# Patrol robot for public footpaths

**Who needs it, and why**
- Park, riverside and campus operators can't staff every path around the clock.
- They need a wheeled autonomous security robot that patrols at walking pace, shows a control room what happens on all four sides, and lets staff speak to people nearby.

**Use**
- Patrol at 5 km/h, top speed 2.2 m/s, 8 hours on a charge.
- Drive up and down 1 in 10 ramps; stay parked on 10 degrees, even without power.
- One person can push a dead robot on the level.
- Turn round on a 4 m path without reversing.
- Roll over 10 mm joints with all wheels on the ground; survive hitting a 50 mm kerb at top speed.
- Outdoors all year: rain, wheel spray, sun, frost.
- People will lean on its top surfaces: 500 N downward.

**Size and mass**
- Pass a 900 mm gate; at most 1,200 mm long and 1,400 mm high.
- 150 kg.

**Must fit**
- The fleet's laser scanner: 101 mm across, 100 mm high, seated on a central 1/4-20 UNC thread and two 4 mm dowels 72 mm apart. It needs a clear view all round from at least 1 m up.

**Safety and service**
- Emergency stop to ISO 13850, within reach from either side and by an escort at a distance.
- Fuses and tyres changed with hand tools, without lifting off the bodywork.

**Business**
- 60 a year. A premium product: uptime matters more than price, but tooling must pay back over a few hundred robots.
- We assemble in-house. Regional suppliers cover casting, moulding, machining, sheet work, welding, composites, plastics forming, printing, extrusion, coating and electronics.

---

**What the path asks of the wheels**

At 150 kg the robot weighs 1,472 N, or 368 N a wheel. A 1 in 10 ramp pulls back with 146 N, and rolling resistance, taken as 2%, adds 29 N. Two driven wheels of 250 mm share that: 175 N × 0.125 m / 2 = 10.9 N m each. Top speed is 168 rpm. Parked on 10 degrees, the pull is 256 N, or 16 N m a wheel.

I look at three ways to steer. Four fixed wheels that skid are simplest. On a 580 mm wheelbase and dry paving they need 0.8 × 1,472 N × 0.29 m = 341 N m to turn, which is 32 N m at each of four driven wheels: nearly six times what the ramp would ask of each, and hard on gravel. Two driven wheels with castors turn on the spot, but a 250 mm castor with 50 mm of trail sweeps a 350 mm circle, and two of them fill the body's whole width. So I steer the front wheels and drive the rear. With 35 degrees of lock on the inner wheel, the turning radius is 260 + 580 / tan 35° = about 1.09 m. The outermost corner runs on 1.65 m, so the robot turns round in 3.3 m.

For the drive, a gearmotor and chain inboard would need guards, tensioning and another seal. A gearless hub motor rated at 18 N m covers the 10.9 directly. Its price is mass on the swing arm. The stator is keyed to a fixed hollow axle and the magnets sit in a turned aluminium drum that carries the tyre; the front wheels use the same drum without magnets. The motor's 9 mm cable leaves through the axle's 10 mm bore. A spring-applied brake holds 50 N m a wheel, so even one brake has the torque for the 32 N m of the 10 degree slope, though its tyre would then need a grip of 0.7. Latching hand levers lift the brakes of a dead robot.

**A kerb must not reach the steering gear**

Turning both front wheels at rest takes about 6 N m, from 0.8 × 736 N at some 10 mm mean radius in the contact patches, and the steering servo gives 25. The kerb is the real load. The kingpin stands 70 mm inboard of the wheel's middle, because the hub leaves no room further out. I estimate that a 50 mm kerb at top speed puts 163 N m on the kingpin and nearly as much on the gear, which bears 108; this is still to be tested. So a friction coupling between gear and pitman arm slips at 70 N m, above the servo's 50 N m peak. An angle sensor reads the far side of the coupling, and the drive steers back after a slip.

That estimate means 163 / 0.07 = 2.3 kN on the wheel. In the 50 × 50 × 3 arm it gives 2.3 kN × 0.29 m = 667 N m on some 4,100 mm³ left beside the pivot's hole, or 163 MPa against 235 for S235. The lower kingpin bearing sees an estimated 5.2 kN and bears 8.8.

Four equal arms swing 3 degrees each way, which lifts a wheel by 290 × sin 3° = 15 mm. The dampers' 80 N/mm springs act at 125 of those 290 mm, so the wheel feels 80 × (125/290)² = 15 N/mm.

**Keeping the electrics dry above the wheels**

Eight sawn 30 × 30 × 2 steel tubes make a welded frame, with laser-cut bulkheads that hold the arms. A jig and laser files are all the tooling this needs. The 22 kg battery hangs below the frame in its own sealed case, which keeps the mass low. An aluminium floor lies on top, and the space above it, inside the shell, is one dry room: the shell has a formed sill whose sponge seal is squeezed on the floor from 6 to 4 mm. Each cable passes the floor in its own sealing grommet or socket. A fan draws filtered air in at the tail, and it leaves through filters in the floor.

Floor and battery tray are 3 mm aluminium. In steel they would weigh 0.84 m² × 3 mm × 5.15 g/cm³ = 13 kg more and bring the robot to 158 kg before its harness. The alloy yields at about 190 MPa. If someone's 500 N came down on a single foot of the shell, 21 mm outside the rail, it would bend some 80 mm of floor by 10.5 N m, or 88 MPa. At five times the battery's weight, each edge of the tray takes 540 N some 40 mm from its screws: 21.6 N m on about 160 mm of width, or 90 MPa.

**Panels for sixty robots a year**

Moulds for a body a metre long would never pay back here, and laminating by hand costs hours on every body. I vacuum-form shell, skirt and canopy in 3 mm ASA over male tools. The walls must then lean: the shell narrows from 670 mm at the belt to about 490 at the deck, and the skirt widens toward its foot. Windows are routed afterwards. Small fittings such as cups, camera mounts and blocks are printed in PA12, which needs no tool and follows the curved skin.

**Holding the scanner still without closing the hatch**

The scanner must stand above everything. A central post would come up through the deck hatch, which is my way to the fuses. Instead two A-frames of 15 mm aluminium plate rise from the frame behind the hatch, hidden in the rear pillars. They stand 76 degrees apart, so each braces the other's weak direction. A 10 mm plate joins their heads and carries a turned pedestal with the scanner's screw and dowels. Printed bows between plate and canopy take a person's weight. For 500 N on the canopy's nose I estimate about 100 MPa in plate and masts, and 7 mm of sink, to be tested.

The deck lid is 3 mm aluminium on two bonded ribs. One rib alone, 5 × 22.5 mm, would take 500 N × 454 mm / 4 = 57 N m at 134 MPa, below the alloy's yield of about 190.

**Energy and stopping**

Electronics take an estimated 155 W, driving and steering 65 W. A 51.2 V, 40 Ah pack holds 2,048 Wh; 90% of that at 220 W lasts 8.4 hours. Braking downhill at top speed returns (146 − 29) N × 2.2 m/s = 257 W. If the pack is full or too cold to take it, a chopper feeds a 300 W resistor in the open air.

A button on each flank and an escort's radio stop act through a two-channel safety relay, which drops the contactor and brakes and cuts the drives' torque. I buy the relay, drives, computer, converters, brakes, dampers and sensors. One small board of our own switches the 24 V loads.

**Building it and getting back in**

The frame is welded and coated first. The arms go on with their wheels, then steering, battery, floor, masts, skirt, shell and canopy. The computer's carrier drops through the hatch, and the lid closes it. For the fuses, eight lid screws and four carrier screws come out, and the carrier's leads are unplugged. For a tyre, the wheel disc unsnaps and a six-screw ring comes off; the motor stays shut. Motors and battery come out from below, in the workshop; the steering servo lifts out upward, once the floor is off.

**Check against the brief**

The model that follows lacks four things called for below: the bumper, a larger pack, a lighter frame and skids under the brakes' release yokes. It can't be released without the bumper.

- Speed: met; 10.9 N m at 168 rpm is 192 W from a 400 W motor.
- Endurance: 8.4 hours calculated, to be tested. A pack that has aged by 5% falls short. The pack must grow by the ageing that the buyer allows before replacement, and by what frost takes from it; each 10% adds about 2 kg, and the room under the floor is to be checked.
- Ramps: met, 10.9 of 18 N m climbing and 257 of 300 W descending.
- Parking: brakes met, 16 of 50 N m; tyre grip on wet slopes to be tested nose down, when the rear tyres carry least.
- Pushing: about 30 N plus the motors' drag, to be tested.
- Turning: met, 3.3 of 4 m.
- 10 mm joints: met, with 15 mm of travel. That is short, and rough ground will shake the robot; what scanner and computer bear must be checked against that.
- Kerb: to be tested.
- Gate: met, 767 mm wide driving straight and 829 at full lock, of 900. Length 1,090 of 1,200, before the bumper, and height 1,250 of 1,400 mm: met.
- Mass: missed. Body 87.4, rear arms and wheels 33, front corners 19, the rest 5.2: about 145 kg, which leaves 5 kg for harness, bumper, skids and larger pack. A fifth more pack alone takes 4, so the welded frame must get lighter; its strength is then still to be calculated. Even at 158 kg the ramp would ask 11.6 N m a wheel, its descent return 271 W and parking take 17 N m a wheel, so those verdicts hold.
- View: met at scanner height, with a camera on each side and the scanner's window from 1,178 mm up. Toward the tail, the canopy hides from the scanner what lies more than about 13 degrees below level; if its lowest beam looks further down, the scanner needs a taller pedestal. Scanner seat: met, with a 1/4-20 UNC screw and two 4 mm dowels 72 mm apart.
- Speech: the loudspeaker faces the ground, so its clarity is to be tested.
- Leaning: the lid's ribs and the masts have strength in hand, at 134 of 190 MPa and an estimated 100 of about 240; the plastic ledge under the lid and the bonded joints are to be tested.
- Weather: to be tested in rain, spray and frost. How hot the dry room gets in the sun, with most of the electronics' 155 W inside, is still to be calculated.
- Stops: provided on both flanks and by radio; assessment to ISO 13850 to be done. The buttons sit 620 mm up. At 447 mm the wider shell would leave them more room, but people would have to stoop, and the range in ISO 13850 begins at 600. Where they are, their bodies end some 30 mm clear of the masts.
- Fuses: met for the fuse block, under the shelf's 320 × 304 mm window. The contactor's sit at least 30 mm behind the window's edge; if a hand can't change them there, the contactor must move. Out of reach are those inside the sealed battery. Will the buyer leave those to the pack's maker? Tyres: reached with hand tools, but drawing a 181 mm bore off its 190 mm seat by hand is to be tested.
- Price and tooling: not costed; the forming tools must be priced and spread over a few hundred robots before release.
- Uptime: not shown; the lives of tyres, bushes and brakes are needed first.

Two more weak spots remain. Nothing senses a touch; scanner and sonars alone keep the distance. A pressure-sensing bumper round nose and tail must trip the safety relay, and the robot must slow down near people: from patrol pace the braked rear tyres need at least (1.39 m/s)² / (2 × 0.8 × 736 N / 150 kg) = 0.25 m to stop, but the length limit leaves the bumper 55 mm at each end. Its give sets that lower speed, which is still open, and it adds mass. And the brakes' release yokes hang 46 mm above the path, lower than the skirt at 70, where a stone could strike them; each rear arm needs a skid that shields its yoke.

design.py (build123d, millimetres) builds the pieces and their assembly, and ends with product, the parts list, where each made piece names the folder of its shop programs. Its other words: bodies: what moves as one, the first standing still; joins: how the copies of a body hold; joints: a tree, each at 0 in the pose drawn; stops: copies that meet at the end of a range; loops: pins that close a linkage; rolls: how it runs on the floor; springs: their two ends; cables: drawn only; order: each copy with the way it comes from, and how far; show: about six seconds of the product at work; along: threaded on before the wire is fixed; yearly: how many are made in a year; spec: the ratings, loads, sizes and flows of such a product; drives: what moves each axis. Part 1 of 5:

FILE: design.py
import functools
import math

from build123d import *

# GOALIE patrol robot. The nose points to -Y, the robot's left is +X, the origin lies on the floor midway between the axles.

# ---------------------------------------------------------------- stance
HEIGHT = 1250
WHEELBASE, TRACK = 580, 660
TYRE_D, TYRE_W, TYRE_SHOULDER, FRONT_OVERHANG = 250, 70, 24, 14  # the front treads reach further inboard
TREAD_GROOVE = (3, 2.5, 13)  # width, depth, pitch
AXLE_Y, AXLE_Z, WHEEL_X = WHEELBASE / 2, TYRE_D / 2, TRACK / 2
LIDAR_Y = 70
SIDES = (1, -1)

# ---------------------------------------------------------------- skin
WALL, PANE_T, BOND = 3, 2, 0.15  # formed ASA, formed polycarbonate, bond line
SKIRT_Z, BELT_Z, DECK_Z, CANOPY_Z, EAVE_Z = 70, 370, 837, 1104, 1146
SEAM = 1
# Plan outlines: height, half width, reach of the nose, reach of the tail
SKIRT_ROWS = ((SKIRT_Z, 352, 546, 544, 16, 9), (170, 347, 541, 539, 16, 9), (270, 342, 536, 534, 16, 9), (BELT_Z, 335, 523, 528, 13, 9))
SHELL_ROWS = (SKIRT_ROWS[-1], (640, 294, 417, 480, 8, 8.5), (DECK_Z, 245, 322, 437, 6, 8), (CANOPY_Z, 167, 180, 328, 4, 7))
# The canopy's rows are measured from the lidar's axis
CANOPY_ROWS = ((CANOPY_Z, 166, 192, 256, 7, 5.5), (EAVE_Z, 153, 163, 246, 7, 5.5))
CROWN_ROWS = ((1100, 250, 266, 400, 7, 5.5), (1128, 196, 209, 315, 7, 5.5), CANOPY_ROWS[1], (1157, 121, 129, 192, 5, 4.5), (1166, 81, 86, 124, 3.5, 3), (1172, 30, 32, 42, 2, 2))
CROWN_SLANT = 1.06  # the wall measured upright, on the crown's slope
BELLY_Z = 1093
BELLY_RIM = (1108, 159, 183, 249, 7, 5.5)  # it ends inside the canopy, 4 above the drip edge and 2.5 clear of the wall
BELLY_SECTION = ((55, BELLY_Z), (5, 1099.5), (1.5, 1102), (0, BELLY_RIM[0]))  # so far inside the rim, at that height
WEEP_D, WEEP_HOLES, DOME_HOLE_D = 5, (140, 190), 14
DECK_BREAK_Y, DECK_R, RIM_R, EAVE_R = -20, 580, 9, 8  # the deck is level behind the break and rolls down ahead of it
HATCH_HALF, HATCH_NOSE_Y, HATCH_TAIL_Y = 227, -374, 150
HATCH_BOW_R, HATCH_FRONT_R, HATCH_BACK_R = 400, 150, 45
LID_T, LID_GAP, LID_DROP = 3, 1.5, 0.3
LEDGE, LEDGE_DROP, LID_SEAL = 28, 6.8, (8, 5)  # the lid's seat is formed in the shell; the seal is squeezed to 3.5
SEAT_REACH, SEAT_SLOPE = 5, 30  # the seat's wall starts so far outside the hatch's outline and falls at this angle, so that the sheet can be drawn down it
FRAME_DROP, FRAME_INSET, LID_SCREW_INSET = LEDGE_DROP + WALL + BOND, 6, 12
LID_SCREWS = [(side * (HATCH_HALF - LID_SCREW_INSET), y) for side in SIDES for y in (-5, 100)] + [(side * x, HATCH_TAIL_Y - LID_SCREW_INSET) for side in SIDES for x in (55, 165)]
RIB_X, RIB_T, RIB_DEPTH, RIB_END_Y, HOOK_L, HOOK_THROAT, HOOK_RAMP = 100, 5, 26, 110, 10, 5, 20
SILL_Z, SILL_TRIM_Z, SILL_FOOT, SILL_WAY, SILL_FLANGE, SILL_DRAFT, SILL_R = 390, 376, 372, (552, 838, 54), 10, 5, 8  # its way: width, length, corner
SILL_INSET, SILL_SEAL, SILL_GAP = WALL + BOND, (8, 6), 4  # width and height of the sponge, and its height when squeezed
SILL_LEAN = 0.1  # its outer wall leans off the shell's by 1 in 10: a lead-in, which holds the adhesive
ARCH_R, FLARE_X, FLARE_FLAT_R, FLARE_R, FLARE_CONE, FLARE_DRAFT, FLARE_BLEND = 130, 290, 116, 90, 8, 3, 30
CRESCENT_HALF, CRESCENT_Z = 319, 321
FRONT_LENS_Z, FRONT_LENS_Y, FRONT_LENS_INSET = 308, -420, WALL + 0.4
STRIP_Z, STRIP_H, STRIP_Y, STRIP_R, LAP = 740, 30, (-78, 362), 5, 10
LAMP_Y, LAMP_Z, LAMP_L, LAMP_W, LAMP_DEPTH = 234, 508, 150, 14, 10
STOP_Y, STOP_Z, STOP_CUP_D, STOP_FLOOR_X, PANEL_HOLE = 345, 620, 51, 262, 22.3  # 22.3: panel hole to IEC 60947-5-1
SERVICE_Z, SERVICE_W, SERVICE_H, SERVICE_R, SERVICE_FLOOR_Y, SERVICE_PITCH = 470, 130, 64, 14, 478, 62
VENT_Z, VENT_WINDOW, VENT_FLOOR_Y, VENT_DUCT, VENT_GRID = 600, (96, 92, 10), 462, (88, 20), (8, 6)  # duct: width, depth; grid: pitch, opening
CUP_WALL, CUP_FLANGE, CUP_PLAY, CUP_DEPTH = 2.5, 9, 0.3, 10
TAIL_CUP_PLAY = 0.8  # a side: the tail's wide windows scatter with the formed shell, and the flange's adhesive fills the gap
FRONT_CAMERA_Z, SIDE_CAMERA_Y, BEZEL_D = 644, 163, 20
SONAR_D, SONAR_END, SONAR_SIDE = 20, (190, 281), (155, 318)  # across or along, and height
PILLAR_ANGLE, PILLAR_HALF_ANGLE, PILLAR_NOSE, PILLAR_INSET, PILLAR_R, PILLAR_WALL = 38, 4.6, 158, 2.5, 6, 2.5
PILLAR_SEAM = 3  # the pillars are pieces of their own; the seam at their heads takes up the shell's scatter and its growth in the sun
MAST_T, MAST_NECK, MAST_NECK_Z, DUCT_D, DUCT_REACH = 15, (182, 214), 1080, 20, 168  # from the lidar's axis, along a pillar; a duct passes an RJ45 plug
DECK_WAY_END, HEAD_WAY_END, WAY_R = 272, 217, 5  # one slot passes a mast and the duct ahead of it
PIPE_WALL, PIPE_PLAY = 1.5, 2  # a stand pipe carries that slot up into the canopy
DISC_D, DISC_FACE_D, DISC_EDGE_Z, DISC_FACE_Z, DISC_WALL = 226, 202, 39, 53, 2.5
LIDAR_D, LIDAR_CAP_D, LIDAR_Z, WINDOW_Z, LIDAR_CAP_Z = 101, 98, 1150, 1178, 1225
DOME_D, DOME_DEPTH = 46, 28

# ---------------------------------------------------------------- fixings
CLEARANCE = {3: 3.4, 4: 4.5, 5: 5.5, 6: 6.6, 8: 9, 10: 10.5}
PITCH = {3: 0.5, 4: 0.7, 5: 0.8, 6: 1, 8: 1.25, 10: 1.5}
CLINCH = {4: (5.4, 7.9, 2), 5: (6.4, 8.7, 2), 6: (8.7, 11, 4)}  # hole, body, height
RIVET_NUT = {4: (6, 8), 6: (9, 14)}  # hole, length of thread
LID_NUT_HEAD, LID_NUT_BULB = (9, LEDGE_DROP - LID_DROP - LID_T), (8, 1.5)  # diameter, height: the head spaces the lid, the bulb is upset under the hatch frame
LID_NUT_GRIP = 2 * WALL + BOND
LID_NUT_THREAD_Z = -(LID_NUT_HEAD[1] + LID_NUT_GRIP + LID_NUT_BULB[1])
WASHER_D, WASHER_T, SETTING_HOLE = 15, 2, 7  # a thick, wide M5 washer over a hole that lets a panel be set by 1 each way
INSERT_D, INSERT_L, PILOT_D, STANDOFF_D = 6, 8, 2.3, 4.2  # M5 heat-set insert; pilot for a 2.9 tapping screw
VENT_INSERT_D = 5  # M4 heat-set insert
EDGE = 0.5  # lead-in on bores and shaft ends
SEAT_PRESS, STATOR_PRESS, DOWEL_PRESS = 0.025, 0.03, 0.02  # interference of outer rings (P7, for C3 bearings) and bushes; of the stator; of dowels
JOURNAL_PLAY = 0.02  # g6: inner rings slide on, and axles slide into their H7 seats

# ---------------------------------------------------------------- frame
TUBE, TUBE_WALL, TUBE_R = 30, 2, 4
FLOOR_Z, FLOOR_T, FLOOR = 340, 3, (644, 932, 110)  # width, length, corner
FLOOR_TOP = FLOOR_Z + FLOOR_T
RAIL_X, RAIL_L = 270, 880
CROSS_L = 2 * RAIL_X - TUBE
BULKHEAD_GAP, BULKHEAD_T, BULKHEAD_TOP = 80, 5, 335
BULKHEAD_EDGE = ((66, 88), (66, 150), (190, 262), (190, BULKHEAD_TOP))  # the feet stand below the arms: a jack or stand bears on them
BULKHEAD_WINDOW = (150, 60, 255)  # width, height, centre
WEB_Z, BRIDGE_W, BRIDGE_T, BOLT_WAY_D = (165, 320), 46, 8, 22
CROSS_STEP = BULKHEAD_GAP / 2 + BULKHEAD_T + TUBE / 2
STAY_Y = AXLE_Y + CROSS_STEP  # the tube under the masts' rear feet
CROSS_Y = [TUBE / 2 - RAIL_L / 2, -STAY_Y, RAIL_L / 2 - TUBE / 2]
FLOOR_SCREW_Y = (-350, -150, 150, 350)
BRACKET_T, BRACKET_R = 5, 5
BUMPER_W, BUMPER_Z, BUMPER_END_Y, BUMPER_SCREW_Y = 60, 250, 520, 502
SKIRT_BLOCK_Y, SHELL_BLOCK_Y, BLOCK_SCREW_X, BLOCK_W, BLOCK_X = 250, 112, 306, 44, 294
SKIRT_BLOCK_H, BLOCK_FOOT, SHELL_BLOCK, END_BLOCKS = 24, 7, (16, 40), (260, 904)
TRAY_Y, TRAY_L, TRAY_HALF, TRAY_Z, TRAY_T, TRAY_SCREW_PITCH = 82, 260, 231, 80, 3, 200
BATTERY, BATTERY_FOOT, BATTERY_HOLES = (380, 240, 170), (424, 4), (404, 180)
BATTERY_SOCKETS = [(x, -22) for x in (-45, 45, 0)]  # load, charge, CAN
POST, POST_CORE, POST_X, POST_Y = 30, 6.8, 125, AXLE_Y - CROSS_STEP
POST_SLOT = ((4, 15), (4, 12.8), (8, 12.8), (8, 10), (4, 6))  # half a slot of the 30 x 30 profile
TAP_DEPTH, POST_BOSS_D, POST_BOSS_BEVEL, DRAIN_D = 22, 16, 1.5, 5  # M8 in posts and masts
MAST_FOOT, MAST_LEG, MAST_STEP = 30, 24, (158, 32, 60)  # the step under the shelf: its reach, the height of its face and of its bracket
MAST_WINDOWS, MAST_WINDOW_R = ((378, 560), (580, 700), (730, 850)), 8
SHELF_Z, SHELF, SHELF_T, SHELF_WINDOW = 720, (380, 510), 5, (320, 304)
CARRIER, CARRIER_T, CARRIER_Y, CARRIER_HOLES, CARRIER_DUCT = (360, 320), 3, -45, (340, 290), (0, -60)
PLATE_Z, PLATE_T, PLATE_HUB_R, PLATE_EAR_R = 1116, 10, 74, 18
PLATE_HALF, PLATE_NOSE, PLATE_TAIL = 136, (146, 70), (228, 90)  # reach from the lidar's axis, corner
PLATE_BAND, PLATE_SPOKE, PLATE_BEAM_Y, PLATE_WINDOW_R = 18, 24, 20, 6  # behind this line the plate is one beam across the masts' heads
PLATE_WINDOW = (182, 72, 54)  # in the tail: middle, width, length
BOW_INSET, BOW_T, BOW_BOSS_D, BOW_RETURN_X = 4, 8, 16, 80  # the ends of each band turn inward, up to this line
BOWS = {-1: (30, 124, 76, 90), 1: (24, 165, 76, 176)}  # nose and tail: the spokes' angle, the reach of their screws and of their inner ends, where the band ends
COLLAR_D, COLLAR_PCD, COLLAR_GAP, LIDAR_HOLE_D = 136, 120, 22, LIDAR_D + 2
LIDAR_SEAL_Z, LIDAR_SEAL, COLLAR_BORE = 1162, (4, 3), LIDAR_D + 4  # the collar squeezes the seal by a third
PEDESTAL_D, PEDESTAL_BORE, PEDESTAL_TOP, PEDESTAL_PCD, DOWEL_D, DOWEL_PITCH = 90, 54, 8, 72, 4, 72
LIDAR_SCREW = (6.35, 1.27, 15.9)  # 1/4-20 UNC x 5/8: diameter, pitch, length
ANTENNA_Y, ANTENNA_WAY, DOME_PITCH = 120, (18, 16), 32

# ---------------------------------------------------------------- suspension
PIVOT_X, SWING = 40, 3  # 3 degrees each way lift the wheel by 15
PIVOT_TUBE_D, PIVOT_TUBE_L, BUSH_D, BUSH_L, BUSH_FLANGE, PIVOT_D = 28, 75.6, 20, 15, (26, 1.5), 16
FORK_SHIM = 0.5  # each fork is 1 wider than its sleeve; two shims, picked from 0.2 to 1 after welding and coating, fill it
PIVOT_L = BULKHEAD_GAP - 2 * FORK_SHIM
RUNNING = 0.06  # play of sleeves in their bushes
BEAM, BEAM_WALL, BEAM_R, BEAM_START = 50, 3, 6, 12
ARM_X, ARM_PLATE_T, ARM_PLATE_W, ARM_PLATE_Z = 205, 10, 94, (-47, 78)
ARM_BOLT, ARM_BOLT_UPPER, ARM_PILOT_D = 35, 65, 42  # screw pattern from the axle
LEAD_X, LEAD_HOLE_D = 100, 25
DAMPER_X, DAMPER_Z, DAMPER_L, DAMPER_STROKE = 165, 167, 125, 6.6
DAMPER_SPARE, BUMP_RUBBER, REBOUND_RUBBER = 4, (25, 17), (19, 8, 1)  # the piston's room beyond the stroke; diameter, height, squeeze at full droop
EYE_D, EYE_BORE, EYE_W, EYE_SLEEVE_L, EYE_ROCK = 22, 12, 20, 20.4, 1
EYE_ROOM = EYE_SLEEVE_L + 2 * FORK_SHIM
LUG_T, LUG_W, LUG_R, LUG_H = 5, 40, 12, DAMPER_Z - AXLE_Z - BEAM / 2
SPRING_D, SPRING_WIRE, SPRING_Z, SPRING_FREE, SPRING_RATE = 42, 6.5, (24, 101), 85, 80  # 15 N/mm at the wheel; the bump rubber joins in after 9 of its 15

# ---------------------------------------------------------------- wheels, along the axle from the tyre's middle
WHEEL_BEARING = (20, 42, 12, 27)  # 6004: bore, outside, width, inner ring
JOURNAL_D, WHEEL_SEAT_D, TYRE_BORE = WHEEL_BEARING[0] - JOURNAL_PLAY, WHEEL_BEARING[1] - SEAT_PRESS, 181
DRUM_D, DRUM_BORE, DRUM_STEP_D, DRUM_FLOOR_Z = 190, 168, 160, 29
RIM_D, RING_T, RING_SEAT_D = 204, 3, 160  # the tyre's flanges; the outer one is a ring that unscrews
BOSS_D, BOSS_Z, BOSS_GROOVE, RELIEF = 56, 46, (54, 3), (36, 2)
COVER_T, SPIGOT_L, COVER_HUB_D, COVER_PCD, COVER_SCREWS = 6, 8, 60, 179, 6
COVER_Z = -TYRE_W / 2 - COVER_T
SEAL = (26, 37, 7)
INNER_BEARING_Z = COVER_Z + SEAL[2]
COLLAR_Z = INNER_BEARING_Z + WHEEL_BEARING[2]
CIRCLIP_T, CIRCLIP_GROOVE, COVER_HUB_Z = 1.75, (44.5, 1.85), COLLAR_Z + 5.5  # DIN 472 for a 42 bore: the inner bearing locates the wheel both ways
COLLAR_END_Z = DRUM_FLOOR_Z - 1  # the outer bearing floats on its journal
HEX_SOCKET = (8, 8, 11)  # across flats, depth, depth of its drill: a key holds the stub axle against its lock nut
ORING_D, ORING_CORD, ORING_GROOVE = 164, 2.5, (2, 3.4)  # groove: start on the spigot, width
STATOR_D, STACK_Z, STATOR_BORE, STATOR_SEAT_Z, AIR_GAP = 150, (-11, 21), 22, 5, 0.6
STATOR_SEAT_D = STATOR_BORE + STATOR_PRESS
NUT_D, NUT_PITCH, THREAD_RELIEF, NUT_ROOM = 16, 1.5, (13.6, 3), 24  # room for washer and lock nut
MOTOR_NUT_D, MOTOR_RELIEF, MOTOR_NUT_ROOM, SLEEVE_FOOT = 20, (17.7, 3), 16, (38, 4)  # the hollow axle's M20 x 1.5 end; the seal sleeve's foot spreads the nut's pull over the flange
BREATHER_R, BREATHER = 55, (6, 0.75, 7)  # a membrane vent behind the wheel disc: diameter, pitch and length of its thread
ROTOR_WASHER = (10, 1)
KEY, KEY_L, KEY_DEPTH, KEY_RISE, KEY_PRESS = 6, 18, 3.5, 2.8, 0.03  # DIN 6885 A, in a P9 keyway
AXLE_BORE, AXLE_SLOT = 10, (8, 23, -8)  # slot: width, length, middle
BRAKE_D, BRAKE_Z, BRAKE_BORE, BRAKE_ROTOR, ROTOR_PCD, BRAKE_HOLES = 140, -99, 44, (110, 8), 96, (60, 108)
BRAKE_PILOT_L, ROTOR_PILOT, PILOT_PLAY = 4, (50, 2), 0.05  # spigots centre both halves of the brake
BRAKE_FACE_Z, BRAKE_HOOD = COVER_Z - BRAKE_ROTOR[1] - 1, (4, 7)  # the hood's wall, and how far it reaches over the rotor's seal
RELEASE_Z, RELEASE_R, RELEASE_L, RELEASE_SWING = -62, 75, 160, 12  # the hand release: its pivot, yoke, reach and throw
FLANGE_Z, FLANGE_HUB, FLANGE_PILOT_L = ARM_X - WHEEL_X, (40, -74), 5
NUT_SEAT_Z = FLANGE_Z - FLANGE_PILOT_L
AXLE_END_Z, AXLE_SHOULDER_Z = NUT_SEAT_Z - MOTOR_NUT_ROOM, NUT_SEAT_Z + MOTOR_RELIEF[1]
KEYS_Z = ((NUT_SEAT_Z + FLANGE_HUB[1]) / 2, (STATOR_SEAT_Z + DRUM_FLOOR_Z) / 2)

# ---------------------------------------------------------------- steering
KINGPIN_X, PITMAN_SWING, INNER_LOCK, OUTER_LOCK = 260, 31, 35, 23  # 3 degrees past full lock the inner wheel's lever meets its arm
KINGPIN_BEARING = (17, 40, 17.5, 25)  # 3203, double row: 8.8 kN static
KINGPIN_D, KINGPIN_SEAT_D = KINGPIN_BEARING[0] - JOURNAL_PLAY, KINGPIN_BEARING[1] - SEAT_PRESS
KNUCKLE, KNUCKLE_PITCH = (40, 50, 40), 34
HOUSING_Z, HOUSING_H, HOUSING_R, HOUSING_W, HOUSING_BACK, HOUSING_WAIST = 148, 76, 25, 90, 24, 35
KINGPIN_SHOULDER_D, KINGPIN_END, SHIM_T = 22, 22, 1.2
LEVER_T, LEVER_BALL, LEVER_KNEE, LEVER_R = 8, (-10, 95), (6, 62), 14
PITMAN_L, PITMAN_HUB_R, PITMAN_PCD, PITMAN_WINDOW_D = 90, 42, 64, 40
SAVER_D, SAVER_L, SAVER_HUB_D, SAVER_WEB = 80, 36, 50, 8  # the slip coupling between gear and pitman arm
OUTPUT_PCD, OUTPUT_SCREWS, OUTPUT_PILOT = 36, 6, 16
SENSOR_RING, SENSOR, SENSOR_GAP, SENSOR_PITCH = (90, 10), (28, 22), 1, 16  # the ring's diameter and height; the head's width and depth
BALL_Y = -AXLE_Y + LEVER_BALL[1]
PITMAN_Y = BALL_Y + PITMAN_L
LEVER_TOP = AXLE_Z - KNUCKLE[2] / 2
OUTPUT_Z = LEVER_TOP + SAVER_L
SENSOR_Y = -(SENSOR_RING[0] / 2 + SENSOR_GAP + SENSOR[1] / 2)
BALL_REACH, ROD_D, ROD_THREAD, ROD_ENGAGED = 35, 12, 26, 14  # DIN 71802 ball joint M10
BALL_SPAN = KINGPIN_X + LEVER_BALL[0] - PIVOT_X
ROD_L = BALL_SPAN - 2 * (BALL_REACH - ROD_ENGAGED)
MOUNT_Z, MOUNT_W, MOUNT_H, MOUNT_END_Y = OUTPUT_Z + 45, 124, 36, -52
GEARBOX_D, GEARBOX_FLANGE, GEARBOX_PCD, GEARMOTOR_TOP = 64, (98, 8), 86, MOUNT_Z + 111
GEARMOTOR_SOCKET = (40, GEARMOTOR_TOP - 22)  # an elbow whose mouth faces down: reach, height

# ---------------------------------------------------------------- electrics
CAMERA_W, CAMERA_DEPTH, CAMERA_BACK, CAMERA_PITCH, LENS_D = 30, 29, 24, 38, 14
LENS_RING, LENS_RING_SEAT = (15, 2.5), (21.5, 1.9)  # O-ring round the lens, and its counterbore
EAR, EAR_T, SOCKET_H = 12, 3, 7
# Boxed units: length, width, height, sockets
UNITS = {"Servo drive": (140, 85, 36, 7), "Converter 24 V": (130, 75, 32, 3), "Fuse block": (150, 55, 35, 6), "Contactor": (130, 55, 58, 6), "Sonar hub": (150, 36, 24, 9), "Safety relay": (90, 36, 60, 4),
         "Brake chopper": (90, 36, 40, 3), "Brake resistor": (200, 60, 30, 1), "Radio stop": (100, 50, 30, 1),
         "Computer": (230, 130, 48, 10), "Converter 12 V": (95, 60, 25, 3), "Network switch": (100, 70, 28, 4), "Router": (100, 75, 26, 3), "Inertial unit": (44, 36, 22, 1)}
FLOOR_UNITS = (("Servo drive", 175, 100, 90), ("Servo drive", -175, 100, 90), ("Servo drive", 175, -100, 90), ("Converter 24 V", -175, -100, 90),
               ("Fuse block", 0, 62, 0), ("Contactor", 0, 165, 0), ("Sonar hub", 0, -388, 0), ("Safety relay", -110, 50, 90), ("Brake chopper", -110, -130, 90), ("Radio stop", 0, -208, 0))
RESISTOR_Z = 205  # on the front bulkhead, in the open air
CARRIER_UNITS = (("Computer", 0, 45, 0), ("Converter 12 V", 0, -150, 0), ("Network switch", 135, -115, 90), ("Router", -135, -115, 90))
SHELF_UNITS = (("Inertial unit", 0, 170, 0),)
BOARD, BOARD_T, BOARD_R, BOARD_Y, STANDOFF_L, HEADER_H = (170, 90), 1.6, 3, -125, 12, 10
BOARD_MOUNTS = [(x, y) for x in (-80, 0, 80) for y in (-40, 40)]
BOARD_PLUGS = {"supply": (-68, 34), "stop": (-51, 36), "charge": (-34, 36), "contactor": (-18, 36), "right brake": (17, 36), "left brake": (39, 36), "fan": (60, 36),
               "right lamp": (38, -36), "front lamp": (51, -36), "left lamp": (64, -36), "drives": (19, -36), "sonar": (-17, -36), "battery": (-47, -36), "computer": (-65, -36),
               "rear glow": (78, 21), "right glow": (78, 7), "left glow": (78, -7), "front glow": (78, -21), "torque off": (-77, -16)}
FAN, FAN_H, FAN_PITCH, SPEAKER, SPEAKER_PITCH = 80, 25, 71.5, 78, 62
GRILLE_D, GRILLE_STEP, FILTER_H, FILTER_MAT = 9, 13, 10, 4
FILTERS = [(side * 160, -AXLE_Y) for side in SIDES]  # the two outlets; the fan draws in at the tail
MOTOR_WAYS, BRAKE_WAYS, GLOW_WAYS = ([(side * x, y) for side in SIDES] for x, y in ((40, AXLE_Y), (102, AXLE_Y - 20), (108, -50)))
MOTOR_PLUG, MOTOR_SOCKET = (16, 40, 10), (22, 18)  # plug: diameter, length, thread; what its socket stands below the floor: diameter, length
STEERING_WAY, SENSOR_WAY, RESISTOR_WAY = (108, PITMAN_Y), (108, PITMAN_Y + SENSOR_Y), (-125, -388)
SONAR_WAYS = [(side * SONAR_END[0], end * 388) for end in (-1, 1) for side in SIDES] + [(side * 238, end * 265) for side in SIDES for end in (-1, 1)]
LAMP_WAYS = [(120, 388), (120, -388), (145, -388)]  # rear glow, front glow, front lamp
# Each cable has its own way through the floor: a hole that passes its plug, the cable that the grommet grips, places
FLOOR_WAYS = {"Battery grommet": (32, 16, BATTERY_SOCKETS[:1]), "Floor grommet": (32, 9, [STEERING_WAY, RESISTOR_WAY, BATTERY_SOCKETS[1]]),
              "Lead grommet": (16, 5, [*BRAKE_WAYS, SENSOR_WAY, BATTERY_SOCKETS[2]]), "Sonar grommet": (12, 3, SONAR_WAYS), "Lamp grommet": (16, 3, LAMP_WAYS + GLOW_WAYS)}
DUCT_GROMMET_D, DOME_LEAD_D = 44, 2.4
LED_W, LED_T, FRONT_LED_L, GLOW_L, GLOW_Z = 12, 5, 480, 200, 96

BOTTOM = (Align.CENTER, Align.CENTER, Align.MIN)
TOP = (Align.CENTER, Align.CENTER, Align.MAX)


def along_pillar(reach, side=1):
    """A place on a pillar's middle plane, from the lidar's axis."""
    return side * reach * math.sin(math.radians(PILLAR_ANGLE)), reach * math.cos(math.radians(PILLAR_ANGLE))


def round_about(d, count, start=0):
    return [(d / 2 * math.cos(a), d / 2 * math.sin(a)) for a in (math.radians(start + 360 * k / count) for k in range(count))]


def grid(length, width):
    return [(u * length / 2, v * width / 2) for u in SIDES for v in SIDES]


COLLAR_SCREWS, DOME_SCREWS = round_about(COLLAR_PCD, 4), round_about(DOME_PITCH, 2)
BOW_SCREWS = {end: [(side * reach * math.sin(math.radians(angle)), end * reach * math.cos(math.radians(angle))) for side in SIDES] for end, (angle, reach, *_) in BOWS.items()}
CANOPY_SCREWS = COLLAR_SCREWS + BOW_SCREWS[-1] + BOW_SCREWS[1]
MAST_FEET = [(y - LIDAR_Y) / math.cos(math.radians(PILLAR_ANGLE)) for y in (POST_Y, STAY_Y)]  # the reach of each foot's screw
STAY_X = along_pillar(MAST_FEET[1])[0]
MASTS = [along_pillar(sum(MAST_NECK) / 2, side) for side in SIDES]
DUCTS = [along_pillar(DUCT_REACH, side) for side in SIDES]
PILLARS = [Location((0, LIDAR_Y, 0), -side * PILLAR_ANGLE) for side in SIDES]


def pillar_way(end, grow=0):
    """The slot for a mast and its duct, along Y from the lidar's axis."""
    start = DUCT_REACH - DUCT_D / 2
    with BuildSketch() as way:
        with Locations((0, (start + end) / 2)):
            RectangleRounded(DUCT_D + 2 * grow, end - start + 2 * grow, WAY_R + grow)
    return way.sketch


# ================================================================ lofted bodies
def row_at(rows, z):
    """The plan outline at a height, on smooth curves through the rows."""
    return [sum(r[i] * math.prod((z - s[0]) / (r[0] - s[0]) for s in rows if s is not r) for r in rows) for i in range(1, 6)]


def skin_point(rows, z, turn):
    """A point of the outline at a height; turn runs from the tail over the left flank."""
    half, nose, tail, nose_n, tail_n = row_at(rows, z)
    across, along = math.sin(turn), math.cos(turn)
    reach, n = (tail, tail_n) if along > 0 else (nose, nose_n)
    r = 1 / max(abs(across), abs(along))
    for _ in range(20):
        r -= ((r * across) ** 2 + abs(r * along) ** n - 1) / (2 * r * across**2 + n * abs(r * along) ** n / r)
    return Vector(half * r * across, reach * r * along, z)


def skin_normal(rows, z, turn):
    around = skin_point(rows, z, turn + 0.001) - skin_point(rows, z, turn - 0.001)
    return (skin_point(rows, z + 1, turn) - skin_point(rows, z - 1, turn)).cross(around).normalized()


def skin_plane(rows, z, x=None, y=None, side=1):
    """The tangent plane on a flank (side 1: left) at y, or on an end (side 1: tail) at x."""
    half, nose, tail, nose_n, tail_n = row_at(rows, z)
    if x is None:
        along = y / (tail if y > 0 else nose)
        across = side * math.sqrt(1 - abs(along) ** (tail_n if y > 0 else nose_n))
    else:
        across = x / half
        along = side * (1 - across**2) ** (1 / (tail_n if side > 0 else nose_n))
    turn = math.atan2(across, along)
    normal = skin_normal(rows, z, turn)
    return Plane(skin_point(rows, z, turn), x_dir=Vector(0, 0, 1).cross(normal), z_dir=normal)


def ring(rows, z, inset=0, count=48):
    """The closed outline at a height, inset square to the skin."""
    points = []
    for turn in (math.tau * (k / count - 0.25) for k in range(count)):
        out = skin_normal(rows, z, turn)
        points.append(skin_point(rows, z, turn) - Vector(out.X, out.Y, 0) * (inset / (1 - out.Z**2)))
    return Wire([Edge.make_spline(points, periodic=True, parameters=list(range(count + 1)))])


@functools.cache
def hull(rows, z0, z1, inset=0):
    return Solid.make_loft([ring(rows, z0 + (z1 - z0) * k / 4, inset) for k in range(5)])


def shell_hull(inset=0):
    return hull(SHELL_ROWS, BELT_Z, DECK_Z + 20, inset)


def skirt_hull(inset=0):
    return hull(SKIRT_ROWS, SKIRT_Z - 30, BELT_Z + 20, inset)


def stacked(rows, drop=0):
    """A loft straight through its rows."""
    return Solid.make_loft([ring((row,), row[0] - drop) for row in rows])


def walled(outer, inner, *levels):
    """The wall between two bodies, open at the given heights."""
    def lies_at(face, z):
        return face.geom_type == GeomType.PLANE and all(abs(v.Z - z) < 0.01 for v in face.vertices())

    sides = [face for body in (outer, inner) for face in body.faces() if not any(lies_at(face, z) for z in levels)]
    rims = [[next(face for face in body.faces() if lies_at(face, z)).outer_wire() for body in (outer, inner)] for z in levels]
    return Solid(Shell(sides + [Face(rim, [hole]) for rim, hole in rims])).fix()


def under_deck(drop=0):
    """All that lies below the deck, or so far under it."""
    with BuildPart() as body:
        with BuildSketch(Plane.YZ):
            with Locations((DECK_BREAK_Y, DECK_Z - DECK_R)):
                Circle(DECK_R - drop)
                Rectangle(700, 2 * (DECK_R - drop), align=(Align.MIN, Align.CENTER))
        extrude(amount=450, both=True)
    return body.part


def hatch_outline(inset=0):
    with BuildSketch() as plan:
        with Locations((0, HATCH_NOSE_Y + HATCH_BOW_R)):
            Circle(HATCH_BOW_R - inset)
        with Locations((0, HATCH_TAIL_Y - inset)):
            Rectangle(2 * (HATCH_HALF - inset), 700, align=(Align.CENTER, Align.MAX), mode=Mode.INTERSECT)
        fillet(plan.vertices().group_by(Axis.Y)[0], HATCH_FRONT_R - inset)
        fillet(plan.vertices().group_by(Axis.Y)[-1], HATCH_BACK_R - inset)
    return plan.sketch


def deck_sheet(outline, depth, thickness):
    """A sheet that follows the deck, so far under it."""
    with BuildPart() as blank:
        extrude(outline, amount=DECK_Z + 40, dir=(0, 0, 1))
        add(under_deck(depth), mode=Mode.INTERSECT)
    with BuildPart() as sheet:
        thicken([face for face in blank.faces() if face.normal_at().Z > 0.5], -thickness)
    return sheet.part


@functools.cache
def shell_body(inset=0, foot=BELT_Z):
    """The upper body with its rounded rim."""
    with BuildPart() as body:
        add(hull(SHELL_ROWS, foot, DECK_Z + 20, inset))
        add(under_deck(inset), mode=Mode.INTERSECT)
        flank = body.faces().sort_by(SortBy.AREA)[-1]
        fillet([edge for edge in flank.edges() if edge.bounding_box().min.Z > FRONT_CAMERA_Z], RIM_R - inset)
    return body.part


def seat_ring(depth, inset, level=None, count=120):
    """A line round the seat's wall at a depth under the deck, or its plan at a level."""
    outline, slope, points = hatch_outline().wire(), math.radians(SEAT_SLOPE), []
    for place, along in ((outline @ (k / count), outline % (k / count)) for k in range(count)):
        up = Vector(0, min(place.Y - DECK_BREAK_Y, 0), deck_height(place.Y) - DECK_Z + DECK_R).normalized()
        out = Vector(along.X, along.Y, -along.Y * up.Y / up.Z).cross(up).normalized()
        run = math.copysign(1, out.dot(place)) * (SEAT_REACH + (inset - depth * math.cos(slope)) / math.sin(slope))
        x, y, z = Vector(place.X, place.Y, deck_height(place.Y)) + out * run - up * depth
        points.append((x, y, level or z))
    return Wire([Edge.make_spline(points, periodic=True, parameters=list(range(count + 1)))])


def seated_shell_body(inset=0, foot=BELT_Z):
    """The upper body with the lid's seat sunk into its deck. The seat drains forward, down the deck's roll."""
    low, high = LEDGE_DROP + inset + 2, inset - 1
    with BuildPart() as seat:
        add(Solid.make_loft([seat_ring(low, inset, FRONT_CAMERA_Z), seat_ring(low, inset), seat_ring(high, inset), seat_ring(high, inset, DECK_Z + 40)], ruled=True))
        add(under_deck(LEDGE_DROP + inset), mode=Mode.SUBTRACT)
    with BuildPart() as body:
        add(shell_body(inset, foot))
        add(seat.part, mode=Mode.SUBTRACT)
    return body.part


def deck_height(y):
    return DECK_Z - DECK_R + math.sqrt(DECK_R**2 - min(y - DECK_BREAK_Y, 0) ** 2)


def flare_section(inset):
    """Half the plan of a wheel flare: a shallow cone that runs into a round shoulder."""
    r, cone = FLARE_R - inset, math.radians(FLARE_CONE)
    lip = (FLARE_X + r * math.cos(cone), FLARE_FLAT_R + r * math.sin(cone))
    crest, root_x = (FLARE_X, FLARE_FLAT_R + r), FLARE_X - FLARE_R
    with BuildSketch() as plan:
        with BuildLine():
            RadiusArc(crest, lip, r)
            Polyline(lip, (lip[0] + lip[1] * math.tan(cone), 0), (root_x, 0), (root_x, crest[1]), crest)
        make_face()
    return plan.sketch.face()


def flare(inset):
    """Round above the axle, falling with draft below it."""
    depth = AXLE_Z - SKIRT_Z + 40
    plans = [flare_section(inset), flare_section(inset - depth * math.tan(math.radians(FLARE_DRAFT)))]
    top, foot = (Face(Wire([e for half in (p, p.mirror(Plane.XZ)) for e in half.edges() if abs(e.center().Y) > 1])) for p in plans)
    with BuildPart() as body:
        revolve(plans[0], Axis.X, 180)
        loft([top, foot.moved(Location((0, 0, -depth)))], ruled=True)
    return body.part


@functools.cache
def skirt_body(inset=0, foot=SKIRT_Z, head=BELT_Z - SEAM):
    bulge = flare(inset)
    with BuildPart() as body:
        add(skirt_hull(inset))
        with Locations([Location((0, y, AXLE_Z), turn) for y in (-AXLE_Y, AXLE_Y) for turn in (0, 180)]):
            add(bulge)
        with Locations((0, 0, SKIRT_Z - 25)):
            Box(1000, 1200, BELT_Z, align=BOTTOM, mode=Mode.INTERSECT)
        wall = next(face for face in body.faces().filter_by(GeomType.BSPLINE) if face.bounding_box().max.Z > BELT_Z)
        fillet([edge for edge in wall.edges() if edge.bounding_box().size.Z > 1 and edge.bounding_box().max.Z < BELT_Z], FLARE_BLEND + inset)
        with Locations((0, 0, foot)):
            Box(1000, 1200, head - foot, align=BOTTOM, mode=Mode.INTERSECT)
    return body.part


@functools.cache
def canopy_body(inset=0, foot=CANOPY_Z):
    with BuildPart() as body:
        add(hull(CANOPY_ROWS, foot, CROWN_ROWS[-1][0] + 5, inset))
        add(stacked(CROWN_ROWS, drop=inset * CROWN_SLANT), mode=Mode.INTERSECT)
        fillet([edge for edge in body.edges() if abs(edge.bounding_box().center().Z - EAVE_Z) < 6 and edge.length > 100 and edge.bounding_box().size.Z < 8], EAVE_R - inset)
    return body.part


def belly_body(inset=0, head=BELLY_RIM[0]):
    """The dish under the canopy: a flat, a shallow bevel, a shoulder and a steep rim."""
    rim_z, half, nose, tail, *squareness = BELLY_RIM
    slopes = [0] + [math.atan2(b[1] - a[1], a[0] - b[0]) for a, b in zip(BELLY_SECTION, BELLY_SECTION[1:])]
    steps = []
    for (run, z), before, after in zip(BELLY_SECTION, slopes, slopes[1:]):
        mitre, lean = inset / math.cos((after - before) / 2), (after + before) / 2
        steps.append((z + mitre * math.cos(lean), run, mitre * math.sin(lean)))
    steps.append((head, (rim_z - head) / math.tan(slopes[-1]), inset / math.sin(slopes[-1])))
    return Solid.make_loft([ring(((z, half - run, nose - run, tail - run, *squareness),), z, offset) for z, run, offset in steps], ruled=True)


# ================================================================ panels
SONARS = [skin_plane(SKIRT_ROWS, SONAR_END[1], x=x * SONAR_END[0], side=end) for end in (-1, 1) for x in SIDES]
SONARS += [skin_plane(SKIRT_ROWS, SONAR_SIDE[1], y=y * SONAR_SIDE[0], side=side) for side in SIDES for y in (-1, 1)]


def flank_windows():
    """The openings of a flank, seen from the left. The right flank's are their mirror image."""
    with BuildSketch() as windows:
        with Locations((sum(STRIP_Y) / 2, STRIP_Z)):
            RectangleRounded(STRIP_Y[1] - STRIP_Y[0], STRIP_H, STRIP_R)
        with Locations((LAMP_Y, LAMP_Z)):
            SlotOverall(LAMP_L, LAMP_W, rotation=90)
        with Locations((STOP_Y, STOP_Z)):
            Circle(STOP_CUP_D / 2)
    return windows.sketch


def tail_windows():
    """The openings for the service cup and the air inlet."""
    with BuildSketch() as windows:
        with Locations((0, SERVICE_Z)):
            RectangleRounded(SERVICE_W, SERVICE_H, SERVICE_R)
        with Locations((0, VENT_Z)):
            RectangleRounded(*VENT_WINDOW)
    return windows.sketch


def make_shell():
    with BuildPart() as shell:
        add(walled(seated_shell_body(), seated_shell_body(WALL), BELT_Z))
        extrude(hatch_outline(LEDGE), amount=DECK_Z + 1, dir=(0, 0, 1), mode=Mode.SUBTRACT)
        for side in SIDES:
            extrude(Plane.YZ * flank_windows(), amount=400, dir=(side, 0, 0), mode=Mode.SUBTRACT)
        extrude(Plane.XZ * tail_windows(), amount=600, dir=(0, 1, 0), mode=Mode.SUBTRACT)
        for z, end in ((FRONT_CAMERA_Z, -1), (STRIP_Z, 1)):
            with BuildSketch(Plane.XZ):
                with Locations((0, z)):
                    Circle(BEZEL_D / 2)
            extrude(amount=600, dir=(0, end, 0), mode=Mode.SUBTRACT)
        with BuildSketch(Plane.XY.offset(DECK_Z + 1)):  # masts and cable ducts
            with Locations(PILLARS):
                add(pillar_way(DECK_WAY_END))
            with Locations(LID_SCREWS):
                Circle(RIVET_NUT[4][0] / 2)
        extrude(amount=-(FRAME_DROP + 2), mode=Mode.SUBTRACT)
    return shell.part


def sill_way(grow=0):
    width, length, corner = SILL_WAY
    with BuildSketch() as way:
        RectangleRounded(width + 2 * grow, length + 2 * grow, corner + grow)
    return way.sketch


def sill_well(under, top):
    """The room inside the sill's inner wall, or what lies so far under its face."""
    foot, slope = FLOOR_TOP + SILL_GAP + WALL - under, math.tan(math.radians(SILL_DRAFT))
    with BuildPart() as well:
        loft([Plane.XY.offset(z) * sill_way(SILL_FLANGE + under + (z - foot) * slope) for z in (foot, top)], ruled=True)
    return well.part


def sill_ridge(under=0):
    """All that lies under the sill's face, or so far under it, between its outer wall and its well."""
    with BuildPart() as ridge:
        add(Solid.make_loft([ring(SHELL_ROWS, z, SILL_INSET + under + SILL_LEAN * (z - SILL_TRIM_Z)) for z in (SILL_TRIM_Z - 2 * under, SILL_Z - under)]))
        add(sill_well(under, SILL_Z + 1), mode=Mode.SUBTRACT)
        fillet(ridge.faces().sort_by(Axis.Z)[-1].edges(), SILL_R - under)
    return ridge.part


def sill_outline():
    """Where the sill's outer flange is trimmed."""
    return ring(SHELL_ROWS, SILL_TRIM_Z, SILL_INSET)


def make_shell_sill():
    """A ring bonded into the shell's foot, above the belt seam, that comes down on the floor with a seal. Shell, sill and floor shut the electrics in;
    spray from the wheels, and rain that enters the belt seam, stay under it and fall back to the road."""
    with BuildPart() as sill:
        add(sill_ridge())
        extrude(Face(sill_outline()), amount=SILL_TRIM_Z - SILL_FOOT, dir=(0, 0, -1))
        add(sill_ridge(WALL), mode=Mode.SUBTRACT)
        add(sill_well(WALL, SILL_Z - SILL_R))
        add(sill_well(0, SILL_Z + 1), mode=Mode.SUBTRACT)
        extrude(sill_way(), amount=SILL_Z, dir=(0, 0, 1), mode=Mode.SUBTRACT)
    return sill.part


def make_sill_seal():
    width, height = SILL_SEAL
    with BuildPart() as seal:
        extrude(Plane.XY.offset(FLOOR_TOP + SILL_GAP) * (sill_way(2 + width) - sill_way(2)), amount=height, dir=(0, 0, -1))
    return seal.part


def make_deck_lid():
    with BuildPart() as lid:
        add(deck_sheet(hatch_outline(LID_GAP), LID_DROP, LID_T))
        with Locations([(x, y, DECK_Z) for x, y in LID_SCREWS]):
            Hole(CLEARANCE[4] / 2)
    return lid.part


HOOK_Y = HATCH_NOSE_Y + HATCH_BOW_R - math.sqrt((HATCH_BOW_R - LEDGE) ** 2 - (RIB_X + RIB_T / 2) ** 2)


def make_lid_rib():
    """Bonded under the lid. Its hook is a ramp: sliding under the hatch frame, it draws the lid's nose down on the seal."""
    edge = math.asin((DECK_BREAK_Y - HOOK_Y) / (DECK_R - FRAME_DROP))
    top, ledge, slope = LID_DROP + LID_T + BOND, FRAME_DROP + WALL, math.tan(math.radians(HOOK_RAMP))

    def past_edge(run, depth):
        turn, r = edge + run / DECK_R, DECK_R - depth
        return DECK_BREAK_Y - r * math.sin(turn), DECK_Z - DECK_R + r * math.cos(turn)

    nose = (past_edge(-HOOK_THROAT, top), past_edge(-HOOK_THROAT, ledge - HOOK_THROAT * slope), past_edge(HOOK_L, ledge + HOOK_L * slope), past_edge(HOOK_L, RIB_DEPTH))
    tail = ((DECK_BREAK_Y, DECK_Z - top), (RIB_END_Y, DECK_Z - top), (RIB_END_Y, DECK_Z - RIB_DEPTH / 3), (RIB_END_Y - RIB_DEPTH, DECK_Z - RIB_DEPTH), (DECK_BREAK_Y, DECK_Z - RIB_DEPTH))
    with BuildPart() as rib:
        with BuildSketch():
            with BuildLine():
                Polyline(*nose)
                Polyline(*tail)
                RadiusArc(nose[0], tail[0], DECK_R - top)
                RadiusArc(nose[-1], tail[-1], DECK_R - RIB_DEPTH)
            make_face()
        extrude(amount=RIB_T / 2, both=True)
    return rib.part


def make_hatch_frame():
    """Doubles the shell's ledge from below, bonded over its whole width; the lid's rivet nuts grip both."""
    with BuildPart() as frame:
        add(deck_sheet(hatch_outline(FRAME_INSET) - hatch_outline(LEDGE), FRAME_DROP, WALL))
        with Locations([(x, y, DECK_Z) for x, y in LID_SCREWS]):
            Hole(RIVET_NUT[4][0] / 2)
    return frame.part


def make_lid_seal():
    return deck_sheet(hatch_outline(LEDGE - 2 - LID_SEAL[0]) - hatch_outline(LEDGE - 2), LEDGE_DROP - LID_SEAL[1], LID_SEAL[1])


def crescent():
    """The front lamp's opening, seen from ahead."""
    with BuildSketch() as opening:
        with BuildLine():
            ThreePointArc((-CRESCENT_HALF, BELT_Z), (0, CRESCENT_Z), (CRESCENT_HALF, BELT_Z))
            Line((CRESCENT_HALF, BELT_Z), (-CRESCENT_HALF, BELT_Z))
        make_face()
    return opening.sketch


def make_skirt():
    with BuildPart() as skirt:
        add(walled(skirt_body(), skirt_body(WALL), SKIRT_Z, BELT_Z - SEAM))
        with BuildSketch(Plane.YZ):
            with Locations((-AXLE_Y, AXLE_Z), (AXLE_Y, AXLE_Z)):
                Circle(ARCH_R)
        extrude(amount=420, both=True, mode=Mode.SUBTRACT)
        extrude(Plane.XZ * crescent(), amount=600, dir=(0, -1, 0), mode=Mode.SUBTRACT)
        with Locations(SONARS):
            Cylinder(SONAR_D / 2, 4 * WALL, mode=Mode.SUBTRACT)
    return skirt.part


def make_front_lens():
    with BuildPart() as lens:
        add(walled(*(hull(SKIRT_ROWS, FRONT_LENS_Z, BELT_Z - SEAM, FRONT_LENS_INSET + t) for t in (0, PANE_T)), FRONT_LENS_Z, BELT_Z - SEAM))
        split(bisect_by=Plane.XZ.offset(-FRONT_LENS_Y))
    return lens.part


def make_left_strip():
    """Smoked window of the side camera, bonded behind its slot."""
    z0, z1 = STRIP_Z - STRIP_H / 2 - LAP, STRIP_Z + STRIP_H / 2 + LAP
    with BuildPart() as strip:
        add(walled(*(hull(SHELL_ROWS, z0, z1, WALL + BOND + t) for t in (0, PANE_T)), z0, z1))
        with Locations((0, STRIP_Y[0] - LAP, z0 - LAP)):
            Box(400, STRIP_Y[1] - STRIP_Y[0] + 2 * LAP, 100, align=Align.MIN, mode=Mode.INTERSECT)
        with Locations(Plane.YZ.offset(200) * Location((SIDE_CAMERA_Y, STRIP_Z))):
            Cylinder(BEZEL_D / 2, 100, align=BOTTOM, mode=Mode.SUBTRACT)
    return strip.part


def mirrored(piece):
    with BuildPart() as twin:
        add(piece)
        mirror(about=Plane.YZ, mode=Mode.REPLACE)
    return twin.part


def make_right_strip():
    return mirrored(make_left_strip())


def let_in(plane, tongue, flange, inset=0):
    """A fitting that goes in from behind: its flange is bonded to the inside, its tongue ends flush with the skin."""
    with BuildPart() as base:
        extrude(plane * flange, amount=120, dir=plane.z_dir)
        add(shell_hull(inset + BOND + (PANE_T if inset else WALL)), mode=Mode.INTERSECT)
    with BuildPart() as fitting:
        extrude(plane * tongue, amount=120, dir=plane.z_dir)
        add(shell_hull(inset), mode=Mode.INTERSECT)
        add(base.part)
    return fitting.part


LAMP_BACK = skin_plane(SHELL_ROWS, LAMP_Z, y=LAMP_Y).offset(-LAMP_DEPTH)


def make_left_lamp_lens():
    with BuildSketch() as tongue:
        SlotOverall(LAMP_L - 2 * CUP_PLAY, LAMP_W - 2 * CUP_PLAY, rotation=90)
    with BuildSketch() as flange:
        SlotOverall(LAMP_L + 2 * CUP_FLANGE, LAMP_W + 2 * CUP_FLANGE, rotation=90)
    with BuildPart() as lens:
        add(let_in(Plane((270, LAMP_Y, LAMP_Z), (0, 1, 0), (1, 0, 0)), tongue.sketch, flange.sketch))
        split(bisect_by=LAMP_BACK)
    return lens.part


def make_right_lamp_lens():
    return mirrored(make_left_lamp_lens())

def recess_cup(skin, floor, width, height, corner, holes=(), play=CUP_PLAY):
    """A cup let into the shell, with panel holes in its flat floor."""
    def outline(grow):
        with BuildSketch() as shape:
            if width == height:
                Circle(width / 2 + grow)
            else:
                RectangleRounded(width + 2 * grow, height + 2 * grow, corner + grow)
        return shape.sketch

    with BuildPart() as under_flange:
        extrude(floor.offset(-WALL) * (outline(CUP_FLANGE + 1) - outline(-play)), amount=120, dir=floor.z_dir)
        split(bisect_by=skin.offset(-CUP_DEPTH), keep=Keep.BOTTOM)
    with BuildPart() as cup:
        add(let_in(floor.offset(-WALL), outline(-play), outline(CUP_FLANGE)))
        add(under_flange.part, mode=Mode.SUBTRACT)
        extrude(floor * outline(-play - CUP_WALL), amount=120, dir=floor.z_dir, mode=Mode.SUBTRACT)
        for u in holes:
            with Locations(floor * Location((u, 0))):
                Hole(PANEL_HOLE / 2, WALL + 1)
    return cup.part


STOP_FLOOR = Plane((STOP_FLOOR_X, STOP_Y, STOP_Z), (0, 1, 0), (1, 0, 0))
SERVICE_FLOOR = Plane((0, SERVICE_FLOOR_Y, SERVICE_Z), (-1, 0, 0), (0, 1, 0))
VENT_FLOOR = Plane((0, VENT_FLOOR_Y, VENT_Z), (-1, 0, 0), (0, 1, 0))


def make_stop_cup():
    return recess_cup(skin_plane(SHELL_ROWS, STOP_Z, y=STOP_Y), STOP_FLOOR, STOP_CUP_D, STOP_CUP_D, 0, [0])


def make_right_stop_cup():
    return mirrored(make_stop_cup())


def make_vent_cup():
    """The air inlet. Louvre and mat lie on its grid and come off from outside; the fan stands behind the grid, on a duct that keeps it clear."""
    (width, depth), (pitch, opening), mat = VENT_DUCT, VENT_GRID, FAN - 16
    cup_blank = recess_cup(skin_plane(SHELL_ROWS, VENT_Z, x=0), VENT_FLOOR, *VENT_WINDOW, play=TAIL_CUP_PLAY)
    with BuildPart() as cup:
        add(cup_blank)
        with BuildSketch(VENT_FLOOR.offset(-WALL)):
            RectangleRounded(width, width, 8)
            Circle(FAN / 2 - 2, mode=Mode.SUBTRACT)
            Rectangle(mat, mat, mode=Mode.SUBTRACT)
        extrude(amount=WALL - depth)
        with BuildSketch(VENT_FLOOR):
            with GridLocations(pitch, pitch, mat // pitch, mat // pitch):
                Rectangle(opening, opening)
            with GridLocations(FAN_PITCH, FAN_PITCH, 2, 2):
                Circle(VENT_INSERT_D / 2)
        extrude(amount=-depth, mode=Mode.SUBTRACT)
    return cup.part


def make_service_cup():  # holds the isolator and the charge socket
    return recess_cup(skin_plane(SHELL_ROWS, SERVICE_Z, x=0), SERVICE_FLOOR, SERVICE_W, SERVICE_H, SERVICE_R, [-SERVICE_PITCH / 2, SERVICE_PITCH / 2], TAIL_CUP_PLAY)


def camera_seat(z, x=None, y=None, side=1):
    """The upright face that a camera is screwed to, behind the skin."""
    skin = skin_plane(SHELL_ROWS, z, x, y, side)
    view = Vector(side, 0, 0) if x is None else Vector(0, side, 0)
    return Plane(skin.origin - view * CAMERA_BACK, x_dir=Vector(0, 0, 1).cross(view), z_dir=view)


CAMERA_SEATS = [camera_seat(FRONT_CAMERA_Z, x=0, side=-1), camera_seat(STRIP_Z, x=0), *(camera_seat(STRIP_Z, y=SIDE_CAMERA_Y, side=side) for side in SIDES)]


def camera_bezel(seat, inset=0):
    with BuildSketch() as tongue:
        Circle(BEZEL_D / 2 - CUP_PLAY)
    with BuildSketch() as flange:
        RectangleRounded(CAMERA_PITCH + 10, CAMERA_W, 6)
    with BuildPart() as bezel:
        add(let_in(seat, tongue.sketch, flange.sketch, inset))
        with Locations(seat):
            Cylinder(LENS_D / 2 + 0.3, 60, align=BOTTOM, mode=Mode.SUBTRACT)
            Cylinder(LENS_RING_SEAT[0] / 2, LENS_RING_SEAT[1], align=BOTTOM, mode=Mode.SUBTRACT)
            with GridLocations(CAMERA_PITCH, 0, 2, 1):
                Cylinder(PILOT_D / 2, 9, align=BOTTOM, mode=Mode.SUBTRACT)
    return bezel.part


def make_front_bezel():
    return camera_bezel(CAMERA_SEATS[0])


def make_rear_bezel():
    return camera_bezel(CAMERA_SEATS[1])


def make_left_bezel():
    return camera_bezel(CAMERA_SEATS[2], WALL + BOND)


def make_right_bezel():
    return mirrored(make_left_bezel())


def pillar_body(inset, z0, z1):
    """A wedge along Y that points at the lidar's axis and ends on the body's rear corner."""
    half = math.radians(PILLAR_HALF_ANGLE)
    r = PILLAR_NOSE * math.sin(half) - inset
    touch = (r * math.cos(half), PILLAR_NOSE - r * math.sin(half))
    far = (touch[0] + 250 * math.sin(half), touch[1] + 250 * math.cos(half))
    with BuildPart() as body:
        with BuildSketch(Plane.XY.offset(z0)):
            with BuildLine():
                ThreePointArc(touch, (0, PILLAR_NOSE - r), (-touch[0], touch[1]))
                Polyline(touch, far, (-far[0], far[1]), (-touch[0], touch[1]))
            make_face()
        extrude(amount=z1 - z0)
        with Locations(PILLARS[0].inverse()):
            add(hull(SHELL_ROWS, DECK_Z - 10, CANOPY_Z + 10, PILLAR_INSET + inset), mode=Mode.INTERSECT)
        back = body.faces().filter_by(GeomType.BSPLINE)[0]
        fillet(back.edges().sort_by(SortBy.LENGTH)[-2:], PILLAR_R - inset)
    return body.part


def make_left_pillar():
    head = BELLY_Z - PILLAR_SEAM - WALL
    with BuildPart() as pillar:
        add(pillar_body(0, DECK_Z + BOND, CANOPY_Z - PILLAR_SEAM))
        with Locations(Location((0, 0, 0), PILLAR_ANGLE)):
            add(belly_body(-PILLAR_SEAM), mode=Mode.SUBTRACT)
        extrude(Plane.XY.offset(head + 1) * pillar_way(HEAD_WAY_END, PIPE_WALL), amount=BELLY_RIM[0] - head - 1)  # the stand pipe
        add(pillar_body(PILLAR_WALL, DECK_Z + WALL, head), mode=Mode.SUBTRACT)
        extrude(pillar_way(HEAD_WAY_END), amount=HEIGHT, mode=Mode.SUBTRACT)
        extrude(pillar_way(DECK_WAY_END), amount=DECK_Z + WALL + 1, mode=Mode.SUBTRACT)
    return pillar.part


def make_right_pillar():
    return mirrored(make_left_pillar())


def make_canopy():
    with BuildPart() as canopy:
        add(walled(canopy_body(), canopy_body(WALL), CANOPY_Z))
        with Locations((0, 0, EAVE_Z)):
            Cylinder(LIDAR_HOLE_D / 2, 40, align=BOTTOM, mode=Mode.SUBTRACT)
    return canopy.part


def belly_holes():
    """Places and diameters, from the lidar's axis."""
    return [(CANOPY_SCREWS, CLEARANCE[5]), (DOME_SCREWS, CLEARANCE[3]), ([(0, 0)], DOME_HOLE_D), (grid(*WEEP_HOLES), WEEP_D)]


def belly_slots():
    """The stand pipes' ways."""
    return [Location((0, 0, 0), -side * PILLAR_ANGLE) * pillar_way(HEAD_WAY_END, PIPE_WALL + PIPE_PLAY) for side in SIDES]


def make_canopy_belly():
    with BuildPart() as belly:
        add(walled(belly_body(), belly_body(WALL), BELLY_RIM[0]))
        with BuildSketch(Plane.XY.offset(BELLY_RIM[0] + 1)):
            add(belly_slots())
            for places, d in belly_holes():
                with Locations(places):
                    Circle(d / 2)
        extrude(amount=BELLY_Z - BELLY_RIM[0] - 2, mode=Mode.SUBTRACT)
    return belly.part


def make_wheel_disc():
    r, face_r = DISC_D / 2, DISC_FACE_D / 2
    barb_z = TYRE_W / 2 + RING_T + BOSS_GROOVE[1] + 0.1
    finger_r, under = BOSS_D / 2 + 0.2, DISC_FACE_Z - DISC_WALL
    with BuildPart() as fingers:  # six snap fingers over the drum's boss, which let go on 45 degree ramps
        with BuildSketch(Plane.XZ):
            Polygon((finger_r, barb_z - 2.7), (finger_r + 1.5, barb_z - 2.7), (finger_r + 1.5, under + 1), (finger_r, under + 1), (finger_r, barb_z), (finger_r - 0.8, barb_z - 0.8), (finger_r - 0.8, barb_z - 1.2), align=None)
        revolve()
        with PolarLocations(finger_r, 6):
            Box(8, 14, 200, mode=Mode.SUBTRACT)
    with BuildPart() as disc:
        with BuildSketch(Plane.XZ) as profile:
            with BuildLine():
                RadiusArc((0, DISC_FACE_Z), (face_r - 1, DISC_FACE_Z - 1.5), 3400)
                Polyline((face_r - 1, DISC_FACE_Z - 1.5), (face_r, DISC_FACE_Z - 3), (face_r + 3, DISC_FACE_Z - 3), (r, DISC_EDGE_Z + 5), (r, DISC_EDGE_Z), (r - DISC_WALL, DISC_EDGE_Z),
                         (r - DISC_WALL, DISC_EDGE_Z + 4), (face_r + 2, under - 3), (face_r - 1, under - 3), (face_r - 1, DISC_EDGE_Z - 1), (face_r - 3, DISC_EDGE_Z - 1),
                         (face_r - 3, under - 1.5), (0, under), (0, DISC_FACE_Z))
            make_face()
        revolve()
        add(fingers.part)
    return disc.part


# ================================================================ panel fixings
def make_skirt_block():
    """Bonded inside a flank and screwed down onto the floor."""
    with BuildPart() as block:
        with Locations((BLOCK_X, 0, FLOOR_TOP)):
            Box(60, BLOCK_W, SKIRT_BLOCK_H, align=(Align.MIN, Align.CENTER, Align.MIN))
        add(skirt_hull(WALL + BOND + 0.25), mode=Mode.INTERSECT)  # the flank narrows a little toward the wheels
        with Locations((BLOCK_SCREW_X - 5, 0, FLOOR_TOP + BLOCK_FOOT)):
            Box(44, BLOCK_W - 10, SKIRT_BLOCK_H, align=BOTTOM, mode=Mode.SUBTRACT)
        with Locations((BLOCK_SCREW_X, 0, FLOOR_TOP + BLOCK_FOOT)):
            Hole(SETTING_HOLE / 2)
    return block.part


def end_block(end):
    """Bonded inside the nose or tail and screwed down onto a bumper bracket."""
    with BuildPart() as block:
        with Locations((0, end * (BUMPER_SCREW_Y + 18), BUMPER_Z)):
            Box(BUMPER_W, 60, SKIRT_BLOCK_H + 6, align=BOTTOM)
        add(skirt_hull(WALL + BOND), mode=Mode.INTERSECT)
        with Locations((0, end * BUMPER_SCREW_Y, BUMPER_Z + BLOCK_FOOT)):
            Box(BUMPER_W - 10, 44, 60, align=BOTTOM, mode=Mode.SUBTRACT)
            Hole(SETTING_HOLE / 2)
    return block.part
